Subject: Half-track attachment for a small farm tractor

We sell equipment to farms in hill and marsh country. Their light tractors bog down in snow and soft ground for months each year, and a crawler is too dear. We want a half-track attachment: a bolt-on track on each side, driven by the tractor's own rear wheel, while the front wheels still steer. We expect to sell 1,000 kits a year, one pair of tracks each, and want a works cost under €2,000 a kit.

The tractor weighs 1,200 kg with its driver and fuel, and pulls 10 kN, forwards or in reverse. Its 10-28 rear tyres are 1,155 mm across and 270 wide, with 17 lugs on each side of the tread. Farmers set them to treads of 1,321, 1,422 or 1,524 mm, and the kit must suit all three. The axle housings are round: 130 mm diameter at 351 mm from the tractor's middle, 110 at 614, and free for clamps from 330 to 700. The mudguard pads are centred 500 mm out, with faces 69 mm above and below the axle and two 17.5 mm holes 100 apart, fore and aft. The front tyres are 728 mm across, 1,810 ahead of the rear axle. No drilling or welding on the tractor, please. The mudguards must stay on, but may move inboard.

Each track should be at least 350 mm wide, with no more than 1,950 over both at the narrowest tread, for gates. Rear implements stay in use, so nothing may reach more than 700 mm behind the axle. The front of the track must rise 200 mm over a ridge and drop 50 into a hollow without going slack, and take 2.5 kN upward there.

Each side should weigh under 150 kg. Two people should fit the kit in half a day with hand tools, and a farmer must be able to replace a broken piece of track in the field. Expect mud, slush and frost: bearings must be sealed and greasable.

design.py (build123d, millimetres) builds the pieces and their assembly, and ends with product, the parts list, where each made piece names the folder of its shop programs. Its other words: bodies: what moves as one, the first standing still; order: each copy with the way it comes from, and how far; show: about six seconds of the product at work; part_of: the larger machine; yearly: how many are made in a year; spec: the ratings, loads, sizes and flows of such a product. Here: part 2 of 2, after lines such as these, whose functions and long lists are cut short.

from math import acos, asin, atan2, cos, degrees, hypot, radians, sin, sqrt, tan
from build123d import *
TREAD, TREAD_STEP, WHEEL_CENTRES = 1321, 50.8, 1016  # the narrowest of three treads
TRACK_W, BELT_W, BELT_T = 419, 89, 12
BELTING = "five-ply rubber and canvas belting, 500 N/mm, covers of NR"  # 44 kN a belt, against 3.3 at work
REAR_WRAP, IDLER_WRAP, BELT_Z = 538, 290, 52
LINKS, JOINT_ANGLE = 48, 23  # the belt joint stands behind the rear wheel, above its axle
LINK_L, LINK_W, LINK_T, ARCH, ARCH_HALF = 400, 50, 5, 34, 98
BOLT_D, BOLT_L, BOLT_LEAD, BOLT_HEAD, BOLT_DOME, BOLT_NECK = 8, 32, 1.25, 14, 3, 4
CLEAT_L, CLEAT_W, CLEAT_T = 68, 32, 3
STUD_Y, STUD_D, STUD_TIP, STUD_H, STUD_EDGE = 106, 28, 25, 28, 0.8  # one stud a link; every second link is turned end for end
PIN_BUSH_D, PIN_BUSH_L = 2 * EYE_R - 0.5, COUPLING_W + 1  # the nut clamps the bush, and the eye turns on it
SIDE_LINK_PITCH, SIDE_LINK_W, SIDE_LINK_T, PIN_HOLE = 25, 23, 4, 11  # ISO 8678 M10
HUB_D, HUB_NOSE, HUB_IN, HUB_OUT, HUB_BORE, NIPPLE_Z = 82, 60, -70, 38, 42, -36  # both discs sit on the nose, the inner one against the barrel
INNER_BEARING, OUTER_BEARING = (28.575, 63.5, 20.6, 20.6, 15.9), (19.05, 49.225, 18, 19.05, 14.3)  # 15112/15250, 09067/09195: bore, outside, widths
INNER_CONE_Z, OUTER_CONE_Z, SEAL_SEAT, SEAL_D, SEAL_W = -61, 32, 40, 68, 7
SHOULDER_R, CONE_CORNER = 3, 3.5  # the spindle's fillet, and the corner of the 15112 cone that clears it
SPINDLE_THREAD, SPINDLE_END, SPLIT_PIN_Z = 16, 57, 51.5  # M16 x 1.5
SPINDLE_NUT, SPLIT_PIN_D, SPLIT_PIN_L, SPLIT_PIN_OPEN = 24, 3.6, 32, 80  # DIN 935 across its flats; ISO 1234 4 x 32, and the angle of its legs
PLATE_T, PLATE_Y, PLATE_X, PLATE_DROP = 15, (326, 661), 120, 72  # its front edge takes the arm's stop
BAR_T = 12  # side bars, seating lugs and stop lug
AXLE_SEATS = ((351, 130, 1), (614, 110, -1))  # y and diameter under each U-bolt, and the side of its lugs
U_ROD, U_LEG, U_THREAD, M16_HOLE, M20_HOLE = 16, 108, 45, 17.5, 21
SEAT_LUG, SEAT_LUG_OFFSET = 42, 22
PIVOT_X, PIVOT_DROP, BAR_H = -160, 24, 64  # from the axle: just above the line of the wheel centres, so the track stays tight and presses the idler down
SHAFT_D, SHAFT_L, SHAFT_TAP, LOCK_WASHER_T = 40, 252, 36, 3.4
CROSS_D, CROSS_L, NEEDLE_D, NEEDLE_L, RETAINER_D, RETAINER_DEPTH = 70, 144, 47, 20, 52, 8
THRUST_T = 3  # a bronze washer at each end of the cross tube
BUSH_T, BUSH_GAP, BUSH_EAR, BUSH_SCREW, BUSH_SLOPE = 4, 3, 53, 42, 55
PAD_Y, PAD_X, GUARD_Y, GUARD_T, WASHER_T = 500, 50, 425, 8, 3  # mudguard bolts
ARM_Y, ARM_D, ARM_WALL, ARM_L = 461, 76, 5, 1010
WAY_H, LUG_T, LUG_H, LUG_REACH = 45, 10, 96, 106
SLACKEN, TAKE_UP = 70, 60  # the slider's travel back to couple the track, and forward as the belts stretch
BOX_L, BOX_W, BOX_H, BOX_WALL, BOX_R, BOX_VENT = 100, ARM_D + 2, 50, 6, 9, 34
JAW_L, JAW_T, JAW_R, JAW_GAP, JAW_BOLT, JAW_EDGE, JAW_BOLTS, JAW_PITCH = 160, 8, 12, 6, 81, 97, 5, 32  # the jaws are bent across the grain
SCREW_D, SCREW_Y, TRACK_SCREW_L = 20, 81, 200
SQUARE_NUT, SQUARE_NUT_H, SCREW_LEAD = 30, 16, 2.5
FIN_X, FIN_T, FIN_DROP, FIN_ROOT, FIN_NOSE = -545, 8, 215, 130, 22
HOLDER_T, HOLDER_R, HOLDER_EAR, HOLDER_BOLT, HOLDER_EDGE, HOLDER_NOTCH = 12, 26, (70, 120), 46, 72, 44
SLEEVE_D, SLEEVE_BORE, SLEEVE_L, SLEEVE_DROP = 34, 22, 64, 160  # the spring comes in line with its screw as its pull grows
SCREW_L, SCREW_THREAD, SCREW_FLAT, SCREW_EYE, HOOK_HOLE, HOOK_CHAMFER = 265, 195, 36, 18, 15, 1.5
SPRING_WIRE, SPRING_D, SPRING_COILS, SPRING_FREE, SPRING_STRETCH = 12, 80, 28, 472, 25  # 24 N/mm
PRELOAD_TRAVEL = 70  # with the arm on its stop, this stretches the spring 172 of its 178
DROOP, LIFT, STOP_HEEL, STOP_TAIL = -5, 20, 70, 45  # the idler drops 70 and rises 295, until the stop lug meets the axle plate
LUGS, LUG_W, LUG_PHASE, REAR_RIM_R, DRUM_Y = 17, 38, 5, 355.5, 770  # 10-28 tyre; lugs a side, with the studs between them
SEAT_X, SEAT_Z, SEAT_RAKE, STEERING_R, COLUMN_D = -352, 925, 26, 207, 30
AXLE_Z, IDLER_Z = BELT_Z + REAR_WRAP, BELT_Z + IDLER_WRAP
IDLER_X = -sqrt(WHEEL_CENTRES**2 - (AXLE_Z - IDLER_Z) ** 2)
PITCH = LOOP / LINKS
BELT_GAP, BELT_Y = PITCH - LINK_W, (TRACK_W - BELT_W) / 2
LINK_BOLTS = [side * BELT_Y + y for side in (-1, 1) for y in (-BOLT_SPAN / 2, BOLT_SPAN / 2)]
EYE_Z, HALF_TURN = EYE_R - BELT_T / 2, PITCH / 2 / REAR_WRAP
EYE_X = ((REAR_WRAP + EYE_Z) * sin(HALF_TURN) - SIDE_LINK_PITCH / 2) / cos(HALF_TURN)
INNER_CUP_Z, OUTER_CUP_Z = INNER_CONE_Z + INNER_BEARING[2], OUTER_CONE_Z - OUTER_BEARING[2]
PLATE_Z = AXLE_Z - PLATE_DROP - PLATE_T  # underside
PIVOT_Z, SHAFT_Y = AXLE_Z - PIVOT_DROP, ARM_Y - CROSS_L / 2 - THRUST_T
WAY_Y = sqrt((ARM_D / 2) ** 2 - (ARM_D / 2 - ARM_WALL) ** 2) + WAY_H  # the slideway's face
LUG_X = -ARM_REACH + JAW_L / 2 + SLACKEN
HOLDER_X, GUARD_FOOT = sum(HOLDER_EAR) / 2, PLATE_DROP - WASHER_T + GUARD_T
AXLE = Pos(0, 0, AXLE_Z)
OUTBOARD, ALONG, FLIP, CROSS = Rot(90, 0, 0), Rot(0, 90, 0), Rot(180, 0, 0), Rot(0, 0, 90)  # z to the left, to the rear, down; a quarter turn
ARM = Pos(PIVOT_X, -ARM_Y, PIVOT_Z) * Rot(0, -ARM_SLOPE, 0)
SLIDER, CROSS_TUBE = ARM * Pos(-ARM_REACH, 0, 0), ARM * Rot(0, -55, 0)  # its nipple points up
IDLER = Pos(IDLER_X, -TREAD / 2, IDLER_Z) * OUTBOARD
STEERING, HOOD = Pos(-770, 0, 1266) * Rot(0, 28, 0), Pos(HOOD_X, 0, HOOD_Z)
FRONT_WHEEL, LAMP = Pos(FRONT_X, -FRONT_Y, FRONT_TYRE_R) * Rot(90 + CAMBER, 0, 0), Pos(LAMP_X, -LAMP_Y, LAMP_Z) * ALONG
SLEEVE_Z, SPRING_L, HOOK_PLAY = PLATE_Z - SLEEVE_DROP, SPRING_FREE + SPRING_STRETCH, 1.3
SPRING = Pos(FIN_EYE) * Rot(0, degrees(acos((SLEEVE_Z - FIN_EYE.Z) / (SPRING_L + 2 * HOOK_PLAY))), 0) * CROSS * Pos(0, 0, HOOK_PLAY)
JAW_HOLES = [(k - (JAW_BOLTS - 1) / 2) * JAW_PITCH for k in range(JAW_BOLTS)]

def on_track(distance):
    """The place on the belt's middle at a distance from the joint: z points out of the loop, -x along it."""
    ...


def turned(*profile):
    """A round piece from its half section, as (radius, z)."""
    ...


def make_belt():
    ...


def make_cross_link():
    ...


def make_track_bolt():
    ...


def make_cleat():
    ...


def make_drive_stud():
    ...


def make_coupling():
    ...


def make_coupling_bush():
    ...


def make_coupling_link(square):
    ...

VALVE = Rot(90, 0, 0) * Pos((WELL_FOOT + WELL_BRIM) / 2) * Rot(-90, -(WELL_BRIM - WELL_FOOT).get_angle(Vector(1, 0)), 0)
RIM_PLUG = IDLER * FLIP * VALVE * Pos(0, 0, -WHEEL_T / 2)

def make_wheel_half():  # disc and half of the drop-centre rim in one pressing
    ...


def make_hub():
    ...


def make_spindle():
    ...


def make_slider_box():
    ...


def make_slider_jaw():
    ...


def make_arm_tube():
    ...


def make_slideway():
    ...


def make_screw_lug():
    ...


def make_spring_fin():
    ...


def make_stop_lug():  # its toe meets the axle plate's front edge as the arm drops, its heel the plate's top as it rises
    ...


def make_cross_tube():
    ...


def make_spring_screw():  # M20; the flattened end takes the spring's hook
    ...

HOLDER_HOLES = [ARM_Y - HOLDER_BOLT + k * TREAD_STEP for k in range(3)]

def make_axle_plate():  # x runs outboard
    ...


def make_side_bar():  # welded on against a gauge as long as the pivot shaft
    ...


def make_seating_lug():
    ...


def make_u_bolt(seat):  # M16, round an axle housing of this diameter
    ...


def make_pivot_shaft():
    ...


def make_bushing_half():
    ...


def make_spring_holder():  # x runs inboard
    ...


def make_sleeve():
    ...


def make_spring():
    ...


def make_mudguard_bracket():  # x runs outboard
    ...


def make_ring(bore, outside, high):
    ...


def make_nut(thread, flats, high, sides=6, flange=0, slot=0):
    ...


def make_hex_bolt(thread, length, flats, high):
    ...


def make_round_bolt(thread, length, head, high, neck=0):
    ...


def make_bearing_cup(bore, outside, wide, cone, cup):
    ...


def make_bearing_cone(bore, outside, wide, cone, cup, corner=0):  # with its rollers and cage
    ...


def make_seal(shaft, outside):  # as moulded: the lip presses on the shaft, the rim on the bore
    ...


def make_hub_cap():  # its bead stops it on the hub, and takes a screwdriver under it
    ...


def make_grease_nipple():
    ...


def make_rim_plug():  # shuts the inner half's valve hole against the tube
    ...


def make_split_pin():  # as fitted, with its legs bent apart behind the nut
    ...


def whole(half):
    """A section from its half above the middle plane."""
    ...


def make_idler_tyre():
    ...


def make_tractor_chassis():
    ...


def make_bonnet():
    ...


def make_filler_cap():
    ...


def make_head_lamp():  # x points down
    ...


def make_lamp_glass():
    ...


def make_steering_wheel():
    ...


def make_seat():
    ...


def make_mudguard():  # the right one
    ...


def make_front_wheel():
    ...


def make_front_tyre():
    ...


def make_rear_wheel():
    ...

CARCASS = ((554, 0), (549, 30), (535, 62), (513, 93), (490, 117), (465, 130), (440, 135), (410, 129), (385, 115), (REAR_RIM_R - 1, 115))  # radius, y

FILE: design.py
LUG_ROWS = ((-8, 577.5, 15), (20, 574, 11), (49, 560, 7), (80, 546, 2.8), (104, 535, 0.2), (120, 518, -1), (128, 486, -2))  # y, radius, degrees ahead of its place

def make_rear_tyre():  # its axis is z
    with BuildPart() as lug:
        for y, crest, ahead in LUG_ROWS:
            with BuildSketch(Rot(0, 0, ahead) * Pos(crest, 0, y)):
                Rectangle(60, LUG_W, align=(Align.MAX, Align.CENTER))
        loft(ruled=True)
    with BuildPart() as tyre:
        add(turned(*whole(CARCASS)))
        for turn, bar in ((0, lug.part.mirror(Plane.XY)), (180 / LUGS, lug.part)):
            with PolarLocations(0, LUGS, JOINT_ANGLE - LUG_PHASE + turn):
                add(bar)
    return tyre.part


def both(piece, *places, turn=0):
    """The copies on the tractor's left side, then their mirror images on the right; a piece that is handed along y is turned about its z."""
    right = [Location((p.position.X, -p.position.Y, p.position.Z), (-p.orientation.X, p.orientation.Y, -p.orientation.Z)) * Rot(0, 0, turn) for p in places]
    return [piece.moved(place) for place in (*places, *right)]


if __name__ == "__main__":
    TRACK = Pos(0, -TREAD / 2, 0)
    links = [TRACK * on_track((k + 0.5) * PITCH) for k in range(LINKS)]
    turned_links = [link * Rot(0, 0, 180 * k) for k, link in enumerate(links)]
    studs = [link * Pos(0, STUD_Y, 0) for link in turned_links]
    bolts = [link * Pos(0, y, 0) for link in links for y in LINK_BOLTS]
    couplings = [end * Pos(0, y, -BELT_T / 2 - CLEAT_T) for end in (links[0], links[-1] * Rot(0, 0, 180)) for y in (-BELT_Y, BELT_Y)]
    joints = [TRACK * on_track(0) * Pos(0, y, (REAR_WRAP + EYE_Z) * cos(HALF_TURN) + EYE_X * sin(HALF_TURN) - REAR_WRAP) * OUTBOARD * turn for y, turn in ((-BELT_Y, Rot()), (BELT_Y, FLIP))]
    pins = [joint * Pos(x, 0, 0) for joint in joints for x in (-SIDE_LINK_PITCH / 2, SIDE_LINK_PITCH / 2)]
    PIN_GRIP = PIN_BUSH_L / 2 + SIDE_LINK_T
    clamps = [SLIDER * Pos(x, JAW_BOLT, 0) for x in JAW_HOLES]
    bushings = [Pos(PIVOT_X, -SHAFT_Y - SHAFT_L + (k + 0.5) * TREAD_STEP, PIVOT_Z) for k in range(2)]
    bush_screws = [bushing * Pos(x, 0, 0) for bushing in bushings for x in (-BUSH_SCREW, BUSH_SCREW)]
    pivot_ends = [ARM * OUTBOARD, ARM * OUTBOARD * FLIP]
    SHAFT = Pos(PIVOT_X, -SHAFT_Y - SHAFT_L / 2, PIVOT_Z) * OUTBOARD
    PLATE, PAD_TOP = Pos(0, 0, PLATE_Z), AXLE_Z + PLATE_DROP - WASHER_T
    SLEEVE = Pos(0, -ARM_Y, SLEEVE_Z) * ALONG
    SPRING_EYE = (SPRING * Pos(0, 0, SPRING_L + HOOK_PLAY)).position
    sides = (-1, 1)
    nut_16 = make_nut(16, 24, 16, flange=34.5)
    square_nut, nipple = make_nut(SCREW_D, SQUARE_NUT, SQUARE_NUT_H, sides=4), make_grease_nipple()
    lock_nut, rear_tyre, guard = make_nut(SCREW_D, 30, 10), make_rear_tyre(), make_mudguard()

    assembly = Compound(children=[
        make_tractor_chassis(),  # Tractor chassis-1
        HOOD * make_bonnet(),  # Bonnet-1
        HOOD * make_filler_cap(),  # Filler cap-1
        *both(make_head_lamp(), LAMP),  # Head lamp
        *both(make_lamp_glass(), LAMP),  # Lamp glass
        STEERING * make_steering_wheel(),  # Steering wheel-1
        Pos(SEAT_X, 0, SEAT_Z) * make_seat(),  # Seat-1
        AXLE * mirror(guard),  # Left mudguard-1
        AXLE * guard,  # Right mudguard-1
        *both(make_front_wheel(), FRONT_WHEEL),  # Front wheel
        *both(make_front_tyre(), FRONT_WHEEL),  # Front tyre
        *both(make_rear_wheel(), TRACK * AXLE * OUTBOARD),  # Rear wheel
        *[Pos(0, side * TREAD / 2, AXLE_Z) * Rot(0, 90 * (side + 1) / LUGS, 0) * OUTBOARD * rear_tyre for side in sides],  # Rear tyre
        *both(make_belt(), *[TRACK * Pos(0, side * BELT_Y, 0) for side in sides]),  # Belt
        *both(make_cross_link(), *[link * Pos(0, 0, BELT_T / 2) for link in turned_links], turn=180),  # Cross link
        *both(make_cleat(), *[link * Pos(0, side * BELT_Y, -BELT_T / 2 - CLEAT_T) * CROSS for link in links[1:-1] for side in sides]),  # Cleat
        *both(make_drive_stud(), *[stud * Pos(0, 0, BELT_T / 2) * FLIP for stud in studs]),  # Drive stud
        *both(make_track_bolt(), *[bolt * Pos(0, 0, BELT_T / 2 + LINK_T) for bolt in bolts + studs]),  # Track bolt
        *both(make_nut(8, 13, 9.2), *[bolt * FLIP * Pos(0, 0, BELT_T / 2 + CLEAT_T) for bolt in bolts + studs]),  # Track nut
        *both(make_coupling(), *couplings),  # Coupling
        *both(make_coupling_bush(), *pins),  # Coupling bush
        *both(make_coupling_link(True), *[joint * FLIP * Pos(0, 0, PIN_BUSH_L / 2) for joint in joints]),  # Square-hole link
        *both(make_coupling_link(False), *[joint * Pos(0, 0, PIN_BUSH_L / 2) for joint in joints]),  # Round-hole link
        *both(make_round_bolt(10, 80, 22.3, 5.8, 3.6), *[pin * FLIP * Pos(0, 0, PIN_GRIP) for pin in pins]),  # Coupling bolt
        *both(make_nut(10, 16, 11.4), *[pin * Pos(0, 0, PIN_GRIP) for pin in pins]),  # Coupling nut
        *both(make_idler_tyre(), IDLER),  # Idler tyre
        *both(make_wheel_half(), IDLER, IDLER * FLIP),  # Wheel half
        *both(make_rim_plug(), RIM_PLUG),  # Rim plug
        *both(make_hub(), IDLER),  # Hub
        *both(make_hub_cap(), IDLER * Pos(0, 0, HUB_OUT)),  # Hub cap
        *both(make_bearing_cup(*INNER_BEARING), IDLER * Pos(0, 0, INNER_CUP_Z) * FLIP),  # Inner cup
        *both(make_bearing_cone(*INNER_BEARING, CONE_CORNER), IDLER * Pos(0, 0, INNER_CUP_Z) * FLIP),  # Inner cone
        *both(make_bearing_cup(*OUTER_BEARING), IDLER * Pos(0, 0, OUTER_CUP_Z)),  # Outer cup
        *both(make_bearing_cone(*OUTER_BEARING), IDLER * Pos(0, 0, OUTER_CUP_Z)),  # Outer cone
        *both(make_seal(SEAL_SEAT, SEAL_D), IDLER * Pos(0, 0, HUB_IN + 1)),  # Hub seal
        *both(nipple, IDLER * Pos(-HUB_D / 2, 0, NIPPLE_Z) * Rot(0, -90, 0)),  # Hub nipple
        *both(nipple, CROSS_TUBE * Pos(CROSS_D / 2, 0, 0) * ALONG),  # Pivot nipple
        *both(make_spindle(), IDLER),  # Spindle
        *both(make_ring(17, 30, WASHER_T), IDLER * Pos(0, 0, OUTER_CONE_Z)),  # Spindle washer
        *both(make_nut(SPINDLE_THREAD, SPINDLE_NUT, 19, slot=4.5), IDLER * Pos(0, 0, OUTER_CONE_Z + WASHER_T)),  # Spindle nut
        *both(make_split_pin(), IDLER * Pos(SPINDLE_NUT / 2, 0, SPLIT_PIN_Z) * ALONG),  # Split pin
        *both(make_slider_box(), SLIDER * Pos(0, -WAY_Y - BOX_H / 2, 0) * OUTBOARD),  # Slider box

        *both(make_slider_jaw(), SLIDER * CROSS, SLIDER * CROSS * FLIP),  # Slider jaw
        *both(make_round_bolt(8, 35, 18, 4.8, 3), *[clamp * Pos(0, 0, JAW_GAP / 2 + JAW_T) for clamp in clamps]),  # Clamp bolt
        *both(make_nut(8, 13, 8, flange=17.9), *[clamp * FLIP * Pos(0, 0, JAW_GAP / 2 + JAW_T) for clamp in clamps]),  # Clamp nut
        *both(make_hex_bolt(SCREW_D, TRACK_SCREW_L, 30, 12.5), SLIDER * Pos(BOX_L / 2 + TRACK_SCREW_L, -SCREW_Y, 0) * ALONG),  # Track screw
        *both(square_nut, ARM * Pos(LUG_X - SQUARE_NUT_H, -SCREW_Y, 0) * ALONG),  # Tension nut
        *both(square_nut, SLEEVE * Pos(0, 0, SLEEVE_L / 2)),  # Spring nut
        *both(lock_nut, ARM * Pos(LUG_X + LUG_T, -SCREW_Y, 0) * ALONG),  # Tension lock nut
        *both(lock_nut, SLEEVE * Pos(0, 0, SLEEVE_L / 2 + SQUARE_NUT_H)),  # Spring lock nut
        *both(make_arm_tube(), ARM),  # Arm tube
        *both(make_slideway(), ARM * Pos(-ARM_L, -WAY_Y, 0) * Rot(-90, 0, 0)),  # Slideway
        *both(make_screw_lug(), ARM * Pos(LUG_X, 0, 0) * ALONG * Rot(0, 0, -90)),  # Screw lug
        *both(make_spring_fin(), ARM * Pos(FIN_X, 0, 0)),  # Spring fin
        *both(make_stop_lug(), ARM),  # Stop lug
        *both(make_cross_tube(), CROSS_TUBE * OUTBOARD),  # Cross tube
        *both(make_ring(NEEDLE_D - 2, NEEDLE_D, NEEDLE_L), *[end * Pos(0, 0, CROSS_L / 2 - RETAINER_DEPTH - 1 - NEEDLE_L) for end in pivot_ends]),  # Needle cup
        *both(make_ring(SHAFT_D, NEEDLE_D - 2.04, NEEDLE_L - 2), *[end * Pos(0, 0, CROSS_L / 2 - RETAINER_DEPTH - NEEDLE_L) for end in pivot_ends]),  # Needles
        *both(make_seal(SHAFT_D, RETAINER_D), *[end * Pos(0, 0, CROSS_L / 2 - 1) * FLIP for end in pivot_ends]),  # Grease retainer
        *both(make_ring(SHAFT_D + 0.5, CROSS_D, THRUST_T), *[end * Pos(0, 0, CROSS_L / 2) for end in pivot_ends]),  # Thrust washer
        *both(make_pivot_shaft(), SHAFT),  # Pivot shaft
        *both(make_ring(21.4, 30.7, LOCK_WASHER_T), *[end * Pos(0, 0, SHAFT_L / 2 + BAR_T) for end in (SHAFT, SHAFT * FLIP)]),  # Lock washer
        *both(make_hex_bolt(20, 45, 30, 12.5), *[end * Pos(0, 0, SHAFT_L / 2 + BAR_T + LOCK_WASHER_T) for end in (SHAFT, SHAFT * FLIP)]),  # Pivot screw
        *both(make_bushing_half(), *[bushing * turn for bushing in bushings for turn in (Rot(), FLIP)]),  # Bushing half
        *both(make_round_bolt(6, 20, 12, 4.6), *[place * Pos(0, 0, BUSH_GAP / 2 + BUSH_T) for place in bush_screws]),  # Bushing screw
        *both(make_nut(6, 10, 7), *[place * FLIP * Pos(0, 0, BUSH_GAP / 2 + BUSH_T) for place in bush_screws]),  # Bushing nut
        *both(make_axle_plate(), PLATE * Rot(0, 0, -90)),  # Axle plate
        *both(make_side_bar(), *[PLATE * Pos(0, -y, 0) for y in (SHAFT_Y - BAR_T / 2, SHAFT_Y + SHAFT_L + BAR_T / 2)]),  # Side bar
        *both(make_seating_lug(), *[AXLE * Pos(0, -y - side * SEAT_LUG_OFFSET, -PLATE_DROP) * Rot(0, 0, turn) * Pos(d / sqrt(2) - PLATE_DROP, 0, 0) for y, d, side in AXLE_SEATS for turn in (0, 180)]),  # Seating lug
        *both(make_u_bolt(AXLE_SEATS[0][1]), AXLE * Pos(0, -AXLE_SEATS[0][0], 0)),  # Large U-bolt
        *both(make_u_bolt(AXLE_SEATS[1][1]), AXLE * Pos(0, -AXLE_SEATS[1][0], 0)),  # Small U-bolt
        *both(nut_16, *[PLATE * Pos(side * (d + U_ROD) / 2, -y, 0) * FLIP for y, d, _ in AXLE_SEATS for side in sides]),  # U-bolt nut
        *both(make_spring_holder(), PLATE * Pos(0, -ARM_Y, 0) * CROSS),  # Spring holder
        *both(make_sleeve(), SLEEVE),  # Sleeve
        *both(make_hex_bolt(16, 50, 24, 10), *[PLATE * Pos(side * HOLDER_X, -HOLDER_HOLES[0], -HOLDER_T) * FLIP for side in sides]),  # Holder bolt
        *both(nut_16, *[PLATE * Pos(side * HOLDER_X, -HOLDER_HOLES[0], PLATE_T) for side in sides]),  # Holder nut
        *both(make_spring_screw(), Pos(SPRING_EYE) * ALONG * CROSS * Pos(0, 0, -SCREW_EYE)),  # Spring screw
        *both(make_spring(), SPRING),  # Spring
        *both(make_mudguard_bracket(), Pos(0, 0, PAD_TOP) * Rot(0, 0, -90)),  # Mudguard bracket
        *both(make_hex_bolt(16, 190, 24, 10), *[Pos(side * PAD_X, -PAD_Y, PAD_TOP + GUARD_T) for side in sides]),  # Pad bolt
        *both(make_ring(17, 30, WASHER_T), *[PLATE * Pos(side * PAD_X, -PAD_Y, PLATE_T) for side in sides]),  # Spacer washer
        *both(nut_16, *[PLATE * Pos(side * PAD_X, -PAD_Y, 0) * FLIP for side in sides]),  # Pad nut
        *both(make_hex_bolt(16, 35, 24, 10), *[AXLE * Pos(side * PAD_X, -GUARD_Y, GUARD_FOOT + 6) for side in sides]),  # Mudguard bolt
        *both(nut_16, *[Pos(side * PAD_X, -GUARD_Y, PAD_TOP) * FLIP for side in sides]),  # Mudguard nut
    ])

EACH_SIDE = {"Cross link": LINKS, "Drive stud": LINKS, "Cleat": 2 * LINKS - 4, "Track bolt": 5 * LINKS, "Track nut": 5 * LINKS, "Clamp bolt": JAW_BOLTS, "Clamp nut": JAW_BOLTS,
             **dict.fromkeys(("Coupling", "Coupling bush", "Coupling bolt", "Coupling nut", "Bushing half", "Bushing screw", "Bushing nut", "Seating lug", "U-bolt nut"), 4),
             **dict.fromkeys(("Belt", "Square-hole link", "Round-hole link", "Wheel half", "Slider jaw", "Needle cup", "Needles", "Grease retainer", "Thrust washer", "Pivot screw", "Lock washer", "Side bar",
                              "Holder bolt", "Holder nut", "Pad bolt", "Pad nut", "Spacer washer", "Mudguard bolt", "Mudguard nut"), 2)}


def one_side(right):
    """Bodies, joins, joints and order of assembly of the left (0) or the right (1) half of the kit."""
    hand, sign = ("left", "right")[right], 2 * right - 1

    def of(*pieces, k=None):
        return [f"{p}-{right * EACH_SIDE.get(p, 1) + i + 1}" for p in pieces for i in (range(EACH_SIDE.get(p, 1)) if k is None else k)]

    def put(copies, way=None, travel=60):
        return {"put": copies, "from": list(way), "travel": travel} if way else {"put": copies}

    def group(name, *steps):
        return {"group": f"{hand} {name}", "steps": list(steps)}

    def fit(name, way, travel):
        return put([f"@{hand} {name}"], way, travel)

    def at(place):
        return [place.position.X, -sign * place.position.Y, place.position.Z]

    def joins(kind, *pairs):
        return [[a, b, kind] for first, second in pairs for a in of(first) for b in of(second)]

    out, up, rear = Vector(0, sign, 0), Vector(0, 0, 1), Vector(1, 0, 0)
    ahead, above = -ARM.x_axis.direction, ARM.z_axis.direction
    track = [put(of("Belt"))]
    for i in range(LINKS):
        normal, end = on_track((i + 0.5) * PITCH).z_axis.direction, i in (0, LINKS - 1)
        bolts = (*range(4 * i, 4 * i + 4), 4 * LINKS + i)
        backing = of("Coupling", k=(2, 3) if i else (0, 1)) if end else of("Cleat", k=(2 * i - 2, 2 * i - 1))
        track += [put(of("Cross link", k=[i]), normal, 20), put(of("Track bolt", k=bolts), normal, 40),
                  put(backing + of("Drive stud", k=[i]), -normal, 30), put(of("Track nut", k=bolts), -normal, 20)]
    inward = -on_track(0).z_axis.direction
    for i, way in enumerate((out, -out)):
        pins = (2 * i, 2 * i + 1)
        track += [put(of("Coupling bush", k=pins), way, 80)]
        track += [{"put": copies, "path": [list(-100 * way), list(100 * inward), list(500 * out)]} for copies in (of("Square-hole link", k=[i]), of("Coupling bolt", k=pins))]
        track += [put(of("Round-hole link", k=[i]), way), put(of("Coupling nut", k=pins), way)]
    order = [  # tyres are levered over their rims, and the outer cone follows the wheel onto the spindle
        group("bracket", put(of("Axle plate")), put(of("Side bar"), -up), put(of("Seating lug"), up),
              group("arm", put(of("Arm tube")), put(of("Cross tube"), -ahead), put(of("Slideway"), out), put(of("Screw lug"), out), put(of("Spring fin"), -above), put(of("Stop lug"), (-ahead - above).normalized()),
                    put(of("Needle cup", "Needles", k=[0]), out), put(of("Needle cup", "Needles", k=[1]), -out),
                    put(of("Grease retainer", k=[0]), out), put(of("Grease retainer", k=[1]), -out), put(of("Pivot nipple"), CROSS_TUBE.x_axis.direction), put(of("Pivot shaft"), out, 260),
                    put(of("Thrust washer", k=[0]), out, 120), put(of("Thrust washer", k=[1]), -out),
                    *[put(of("Bushing half", k=[i]), -up if i % 2 else up) for i in range(4)], put(of("Bushing screw"), up), put(of("Bushing nut"), -up)),
              fit("arm", ahead, 100), *[put(of(piece, k=[i]), way) for piece in ("Lock washer", "Pivot screw") for i, way in enumerate((out, -out))],
              group("holder", put(of("Spring holder")), put(of("Sleeve"), -up)), fit("holder", -up, 60), put(of("Holder bolt"), -up), put(of("Holder nut"), up)),
        group("mudguard", put(of("Mudguard bracket")), put([f"{hand.title()} mudguard-1"], up), put(of("Mudguard bolt"), up), put(of("Mudguard nut"), -up)), fit("mudguard", up, 100),
        put(of("Pad bolt"), up, 200), put(of("Spacer washer"), -up), fit("bracket", -up, 150), put(of("Pad nut"), -up),
        put(of("Large U-bolt", "Small U-bolt"), up, 190), put(of("U-bolt nut"), -up),
        group("track screw", put(of("Track screw")), put(of("Tension lock nut"), ahead, 130)), fit("track screw", -ahead, 130), put(of("Tension nut"), ahead, 110),
        group("slider", put(of("Slider box")), put(of("Spindle"), out), put(of("Slider jaw", k=[0]), above), put(of("Slider jaw", k=[1]), -above)),
        fit("slider", ahead, 260), put(of("Clamp bolt"), above), put(of("Clamp nut"), -above),
        group("wheel", put(of("Hub")), put(of("Wheel half", k=[1]), out, 100), put(of("Wheel half", k=[0]), out, 60), put(of("Hub nipple"), -rear, 20),
              put(of("Rim plug"), Vector(-VALVE.z_axis.direction.X, sign * VALVE.z_axis.direction.Z, 0), 10),
              put(of("Inner cup", "Inner cone"), -out), put(of("Hub seal"), -out), put(of("Outer cup", "Outer cone"), out), put(of("Idler tyre"), out, 150)),
        fit("wheel", out, 160), put(of("Spindle washer"), out), put(of("Spindle nut"), out), put(of("Split pin"), rear), put(of("Hub cap"), out),
        put(of("Spring screw"), -rear, 150), put(of("Spring nut"), rear, 80), put(of("Spring lock nut"), rear, 80), put(of("Spring"), -up),  # hooked in with the nuts run back
        group("rear wheel", put(of("Rear wheel")), put(of("Rear tyre"), out, 300)), fit("rear wheel", out, 300),
        group("track", *track), fit("track", out, 450)]
    return {
        "bodies": {f"{hand} rear wheel": of("Rear wheel", "Rear tyre"), f"{hand} track": [copy for step in track for copy in step["put"]],
                   f"{hand} arm": of("Arm tube", "Cross tube", "Slideway", "Screw lug", "Spring fin", "Stop lug", "Needle cup", "Grease retainer", "Pivot nipple", "Tension nut", "Tension lock nut"),
                   f"{hand} track screw": of("Track screw"), f"{hand} spring screw": of("Spring screw"), f"{hand} spring nut": of("Spring nut", "Spring lock nut"),
                   f"{hand} slider": of("Slider box", "Slider jaw", "Clamp bolt", "Clamp nut", "Spindle", "Inner cone", "Outer cone", "Spindle washer", "Spindle nut", "Split pin"),
                   f"{hand} idler": of("Hub", "Wheel half", "Idler tyre", "Rim plug", "Inner cup", "Outer cup", "Hub seal", "Hub cap", "Hub nipple")},
        "joins": [*joins("weld", ("Axle plate", "Side bar"), ("Axle plate", "Seating lug"), ("Spring holder", "Sleeve"), ("Arm tube", "Cross tube"), ("Arm tube", "Slideway"),
                         ("Arm tube", "Screw lug"), ("Slideway", "Screw lug"), ("Arm tube", "Spring fin"), ("Arm tube", "Stop lug"), ("Cross tube", "Stop lug"),
                         ("Slider box", "Slider jaw"), ("Slider box", "Spindle"), ("Hub", "Wheel half")),  # MIG
                  [*of("Wheel half"), "weld"],  # spot welds
                  *joins("press", ("Cross tube", "Needle cup"), ("Cross tube", "Grease retainer"), ("Hub", "Inner cup"), ("Hub", "Outer cup"), ("Hub", "Hub seal"), ("Hub", "Hub cap"),
                         ("Wheel half", "Idler tyre"), ("Rear wheel", "Rear tyre")),  # air pressure holds the tyres' beads on their seats
                  [*of("Wheel half", k=[1]), *of("Rim plug"), "press"]],
        "joints": [{"name": f"{hand} drive", "type": "hinge", "on": "tractor", "moves": f"{hand} rear wheel", "at": at(Pos(0, -TREAD / 2, AXLE_Z)), "axis": [0, -1, 0]},
                   {"name": f"{hand} tilt", "type": "hinge", "on": "tractor", "moves": f"{hand} track", "at": at(Pos(0, -TREAD / 2, AXLE_Z)), "axis": [0, 1, 0]},
                   # The idler drops into hollows and rises over bumps
                   {"name": f"{hand} swing", "type": "hinge", "on": "tractor", "moves": f"{hand} arm", "at": at(ARM), "axis": [0, 1, 0], "range": [DROOP, LIFT], "holds_by": "load"},
                   {"name": f"{hand} tension", "type": "slide", "on": f"{hand} arm", "moves": f"{hand} slider", "at": at(SLIDER), "axis": list(ahead), "range": [-SLACKEN, TAKE_UP],
                    "holds_by": [*of("Slider jaw", k=[0]), *of("Arm tube")]},
                   {"name": f"{hand} track screw", "type": "screw", "on": f"{hand} arm", "moves": f"{hand} track screw", "at": at(ARM * Pos(LUG_X, -SCREW_Y, 0)), "axis": list(ahead),
                    "pitch": SCREW_LEAD, "range": [-360 * SLACKEN / SCREW_LEAD, 360 * TAKE_UP / SCREW_LEAD], "after": {f"{hand} swing": 1}},  # the ground lifts the arm as it lengthens
                   {"name": f"{hand} preload", "type": "slide", "on": "tractor", "moves": f"{hand} spring screw", "at": at(Pos(0, -ARM_Y, SLEEVE_Z)), "axis": [1, 0, 0], "range": [-SPRING_STRETCH, PRELOAD_TRAVEL]},
                   {"name": f"{hand} spring nut", "type": "screw", "on": f"{hand} spring screw", "moves": f"{hand} spring nut", "at": at(Pos(SLEEVE_L / 2, -ARM_Y, SLEEVE_Z)), "axis": [-1, 0, 0],
                    "pitch": SCREW_LEAD, "range": [-360 * SPRING_STRETCH / SCREW_LEAD, 360 * PRELOAD_TRAVEL / SCREW_LEAD]},
                   {"name": f"{hand} idler", "type": "hinge", "on": f"{hand} slider", "moves": f"{hand} idler", "at": at(IDLER), "axis": [0, -1, 0]}],
        # The idler lies in the track's front bight, and tilts the whole track about the rear axle
        "loops": [{"between": [f"{hand} track", f"{hand} arm"], "type": "slot", "at": at(IDLER), "axis": [0, 1, 0], "along": list(Vector(IDLER_X, 0, IDLER_Z - AXLE_Z).normalized())}],
        "couples": [{"follows": f"{hand} idler", "drive": f"{hand} drive", "between": of("Idler tyre", "Rear tyre"), "belt": of("Belt")[0], "ratio": REAR_WRAP / IDLER_WRAP}],
        "stops": [{"joint": f"{hand} tension", "at": -SLACKEN, "between": [*of("Slider jaw", k=[0]), *of("Screw lug")]},
                  *[{"joint": f"{hand} swing", "at": end, "between": of("Stop lug", "Axle plate")} for end in (DROOP, LIFT)]],
        "followers": [{"joint": f"{hand} tension", "between": of("Slider box", "Track screw"), "toward": -1}, {"joint": f"{hand} preload", "between": of("Spring nut", "Sleeve"), "toward": -1}],
        "springs": [{"copy": of("Spring")[0], "from": [f"{hand} arm", at(SPRING)], "to": [f"{hand} spring screw", at(SPRING * Pos(0, 0, SPRING_L))]}],
        "order": order}


def made(material, finish, *pieces):
    return {p: {"folder": p.lower().replace(" ", "_").replace("-", "_"), "material": material, "finish": finish} for p in pieces}


def bought(name, *pieces, **more):
    return {p: {"bought": name, **more} for p in pieces}


def thread(male, d, pitch, start, end):
    return [{"male": male, "d": d, "pitch": pitch, "from": [0, 0, start], "to": [0, 0, end]}]


LEFT, RIGHT = one_side(0), one_side(1)
DARK, GREY, ZINC = "#2e2e38 paint", "#a9a8a2 paint", "zinc steel"
STEEL, RUBBER = {"material": "steel", "finish": ZINC}, {"material": "rubber", "finish": "black rubber"}
BEARING = {"material": "bearing steel 100Cr6", "finish": "ground steel"}
TRACTOR = ["Tractor chassis-1", "Bonnet-1", "Filler cap-1", "Steering wheel-1", "Seat-1", *(f"{piece}-{k}" for piece in ("Head lamp", "Lamp glass", "Front wheel", "Front tyre") for k in (1, 2))]

product = {
    "name": "Half track attachment for a farm tractor",
    "yearly": 1000,
    "part_of": "farm tractor",
    "pieces": {
        "Belt": {"folder": "belt", "material": "fabric", "stock": BELTING, "finish": "#96948d rubber"},
        **made("steel C45", "#8e8d8a paint", "Cross link"),
        **made("steel C45", ZINC, "Coupling", "Coupling bush"),
        **made("mild steel S235", ZINC, "Cleat", "Square-hole link", "Round-hole link", "Bushing half", "Large U-bolt", "Small U-bolt"),
        **made("bolt steel 23MnB4", ZINC, "Spring screw"),
        "Track bolt": {"folder": "track_bolt", "material": "bolt steel 23MnB4", "finish": ZINC, "threads": thread(True, BOLT_D, BOLT_LEAD, -BOLT_L, -BOLT_NECK - BOLT_LEAD)},
        **made("cold-heading steel C10C", ZINC, "Drive stud"),
        **made("steel DC01", DARK, "Wheel half"),
        **made("structural steel S355", DARK, "Hub", "Slider box", "Slider jaw", "Arm tube", "Slideway", "Screw lug", "Spring fin", "Stop lug", "Cross tube",
               "Axle plate", "Side bar", "Seating lug", "Spring holder", "Sleeve", "Mudguard bracket"),
        **made("alloy steel 42CrMo4", DARK, "Spindle"),
        **made("hardened shaft steel", "ground steel", "Pivot shaft"),
        **made("spring steel", DARK, "Spring"),
        **bought("cup head square neck bolt M8 x 35, ISO 8678, class 8.8", "Clamp bolt", **STEEL, grams=16, threads=thread(True, 8, 1.25, -35, -13)),
        **bought("ISO7040 M8", "Track nut"),
        **bought("serrated flange nut M8, class 8, zinc plated, DIN 6923", "Clamp nut", **STEEL, grams=8, threads=thread(False, 8, 1.25, 0, 8)),
        **bought("cup head square neck bolt M10 x 80, ISO 8678, class 8.8", "Coupling bolt", **STEEL, grams=55, threads=thread(True, 10, 1.5, -80, -54)),
        **bought("ISO7040 M10", "Coupling nut"),
        **bought("serrated flange nut M16, class 8, zinc plated, DIN 6923", "U-bolt nut", "Holder nut", "Pad nut", "Mudguard nut", **STEEL, grams=48, threads=thread(False, 16, 2, 0, 16)),
        **bought("ISO4035 M20", "Tension lock nut", "Spring lock nut"),
        **bought("ISO7040 M6", "Bushing nut"),
        **bought("ISO7045 M6x20", "Bushing screw"),
        **bought(f"ISO4017 M20x{TRACK_SCREW_L}", "Track screw"),
        **bought("thrust washer 40.5 x 70 x 3, oil-filled sintered bronze", "Thrust washer", material="sintered bronze", finish="bronze", grams=52),
        **bought("ISO4017 M20x45", "Pivot screw"),
        **bought("wedge-locking washer pair M20, 21.4 x 30.7 x 3.4", "Lock washer", **STEEL, grams=10),
        **bought("ISO4017 M16x50", "Holder bolt"),
        **bought("ISO4017 M16x35", "Mudguard bolt"),
        **bought("ISO4017 M16x190", "Pad bolt"),
        **bought("ISO7089 M16", "Spindle washer", "Spacer washer"),
        **bought("square nut M20", "Tension nut", "Spring nut", **STEEL, grams=74, threads=thread(False, SCREW_D, SCREW_LEAD, 0, SQUARE_NUT_H)),
        **bought("slotted nut M16 x 1.5, DIN 935", "Spindle nut", **STEEL, grams=38, threads=thread(False, SPINDLE_THREAD, 1.5, 0, 13)),
        **bought("opened split pin ISO1234 4 x 32", "Split pin", set=True, **STEEL, grams=3.5),
        **bought("grease nipple M6, DIN 71412 A, straight", "Hub nipple", "Pivot nipple", **STEEL, grams=3, threads=thread(True, 6, 1, -5.5, 0)),
        **bought("tapered wheel bearing 15112/15250, 1.125 x 2.5 in", "Inner cup", "Inner cone", **BEARING),
        **bought("tapered wheel bearing 09067/09195, 0.75 x 1.938 in", "Outer cup", "Outer cone", **BEARING),
        **bought("full complement needle roller bush HN4020, 40 x 47 x 20", "Needle cup", "Needles", **BEARING),
        **bought("rotary shaft seal 40 x 68 x 7, type AS, nbr", "Hub seal", **RUBBER, grams=27),
        **bought("rotary shaft seal 40 x 52 x 7, type AS, nbr", "Grease retainer", **RUBBER, grams=13),
        **bought("hub grease cap for a 1.938 in bore, deep-drawn steel, painted", "Hub cap", material="steel", finish=DARK, grams=45),
        **bought("rubber rim plug for an 11.5 valve hole", "Rim plug", **RUBBER, grams=1),
        **bought("pneumatic tyre 4.50-16 with inner tube, 2.4 bar", "Idler tyre", **RUBBER, grams=7400),
        # The tractor is the farmer's, and no part of the kit; its chassis and rear wheels carry and drive the tracks, and the rest only stands by
        **bought("wheeled farm tractor", "Tractor chassis", material="cast iron", finish=DARK, grams=850000),
        **bought("wheeled farm tractor", "Seat", prop=True, material="steel", finish=DARK, grams=4000),
        **bought("wheeled farm tractor", "Steering wheel", prop=True, material="steel", finish=DARK, grams=2000),
        **bought("wheeled farm tractor", "Bonnet", prop=True, material="steel", finish=GREY, grams=25000),
        **bought("wheeled farm tractor", "Filler cap", prop=True, material="steel", finish=DARK, grams=300),

        **bought("wheeled farm tractor", "Head lamp", prop=True, material="steel", finish=GREY, grams=1200),
        **bought("wheeled farm tractor", "Lamp glass", prop=True, material="glass", finish="#f2e8cf plastic", grams=250),
        **bought("the tractor's mudguard", "Left mudguard", "Right mudguard", prop=True, material="steel", finish=GREY, grams=8000),
        **bought("wheeled farm tractor", "Front wheel", prop=True, material="steel", finish=GREY, grams=10000),
        **bought("the tractor's rear wheel", "Rear wheel", material="steel", finish=GREY, grams=35000),
        **bought("wheeled farm tractor", "Front tyre", prop=True, **RUBBER, grams=8000),
        **bought("the tractor's rear tyre 10-28", "Rear tyre", **RUBBER, grams=40000)},
    "bodies": {"tractor": TRACTOR, **LEFT["bodies"], **RIGHT["bodies"]},
    **{key: LEFT[key] + RIGHT[key] for key in ("joins", "joints", "loops", "couples", "stops", "followers", "springs")},
    "order": [{"put": TRACTOR}, *LEFT["order"], *RIGHT["order"]],
    "spec": {"loads": [{"on": f"Idler tyre-{k}", "newtons": newtons, "way": way} for k in (1, 2) for newtons, way in ((2500, [0, 0, 1]), (13200, [1, 0, 0]))]},  # a bump; both runs' pull in reverse, at 3.3 kN a belt
    "show": [{"move": {f"{hand} {joint}": value for hand, lift in zip(("left", "right"), lifts) for joint, value in (("drive", 60 * k), ("swing", lift))}, "seconds": 1, "steady": True}
             for k, lifts in enumerate(((0, 0), (12, 0), (6, 6), (0, 12), (0, 0), (0, 0)), 1)]}
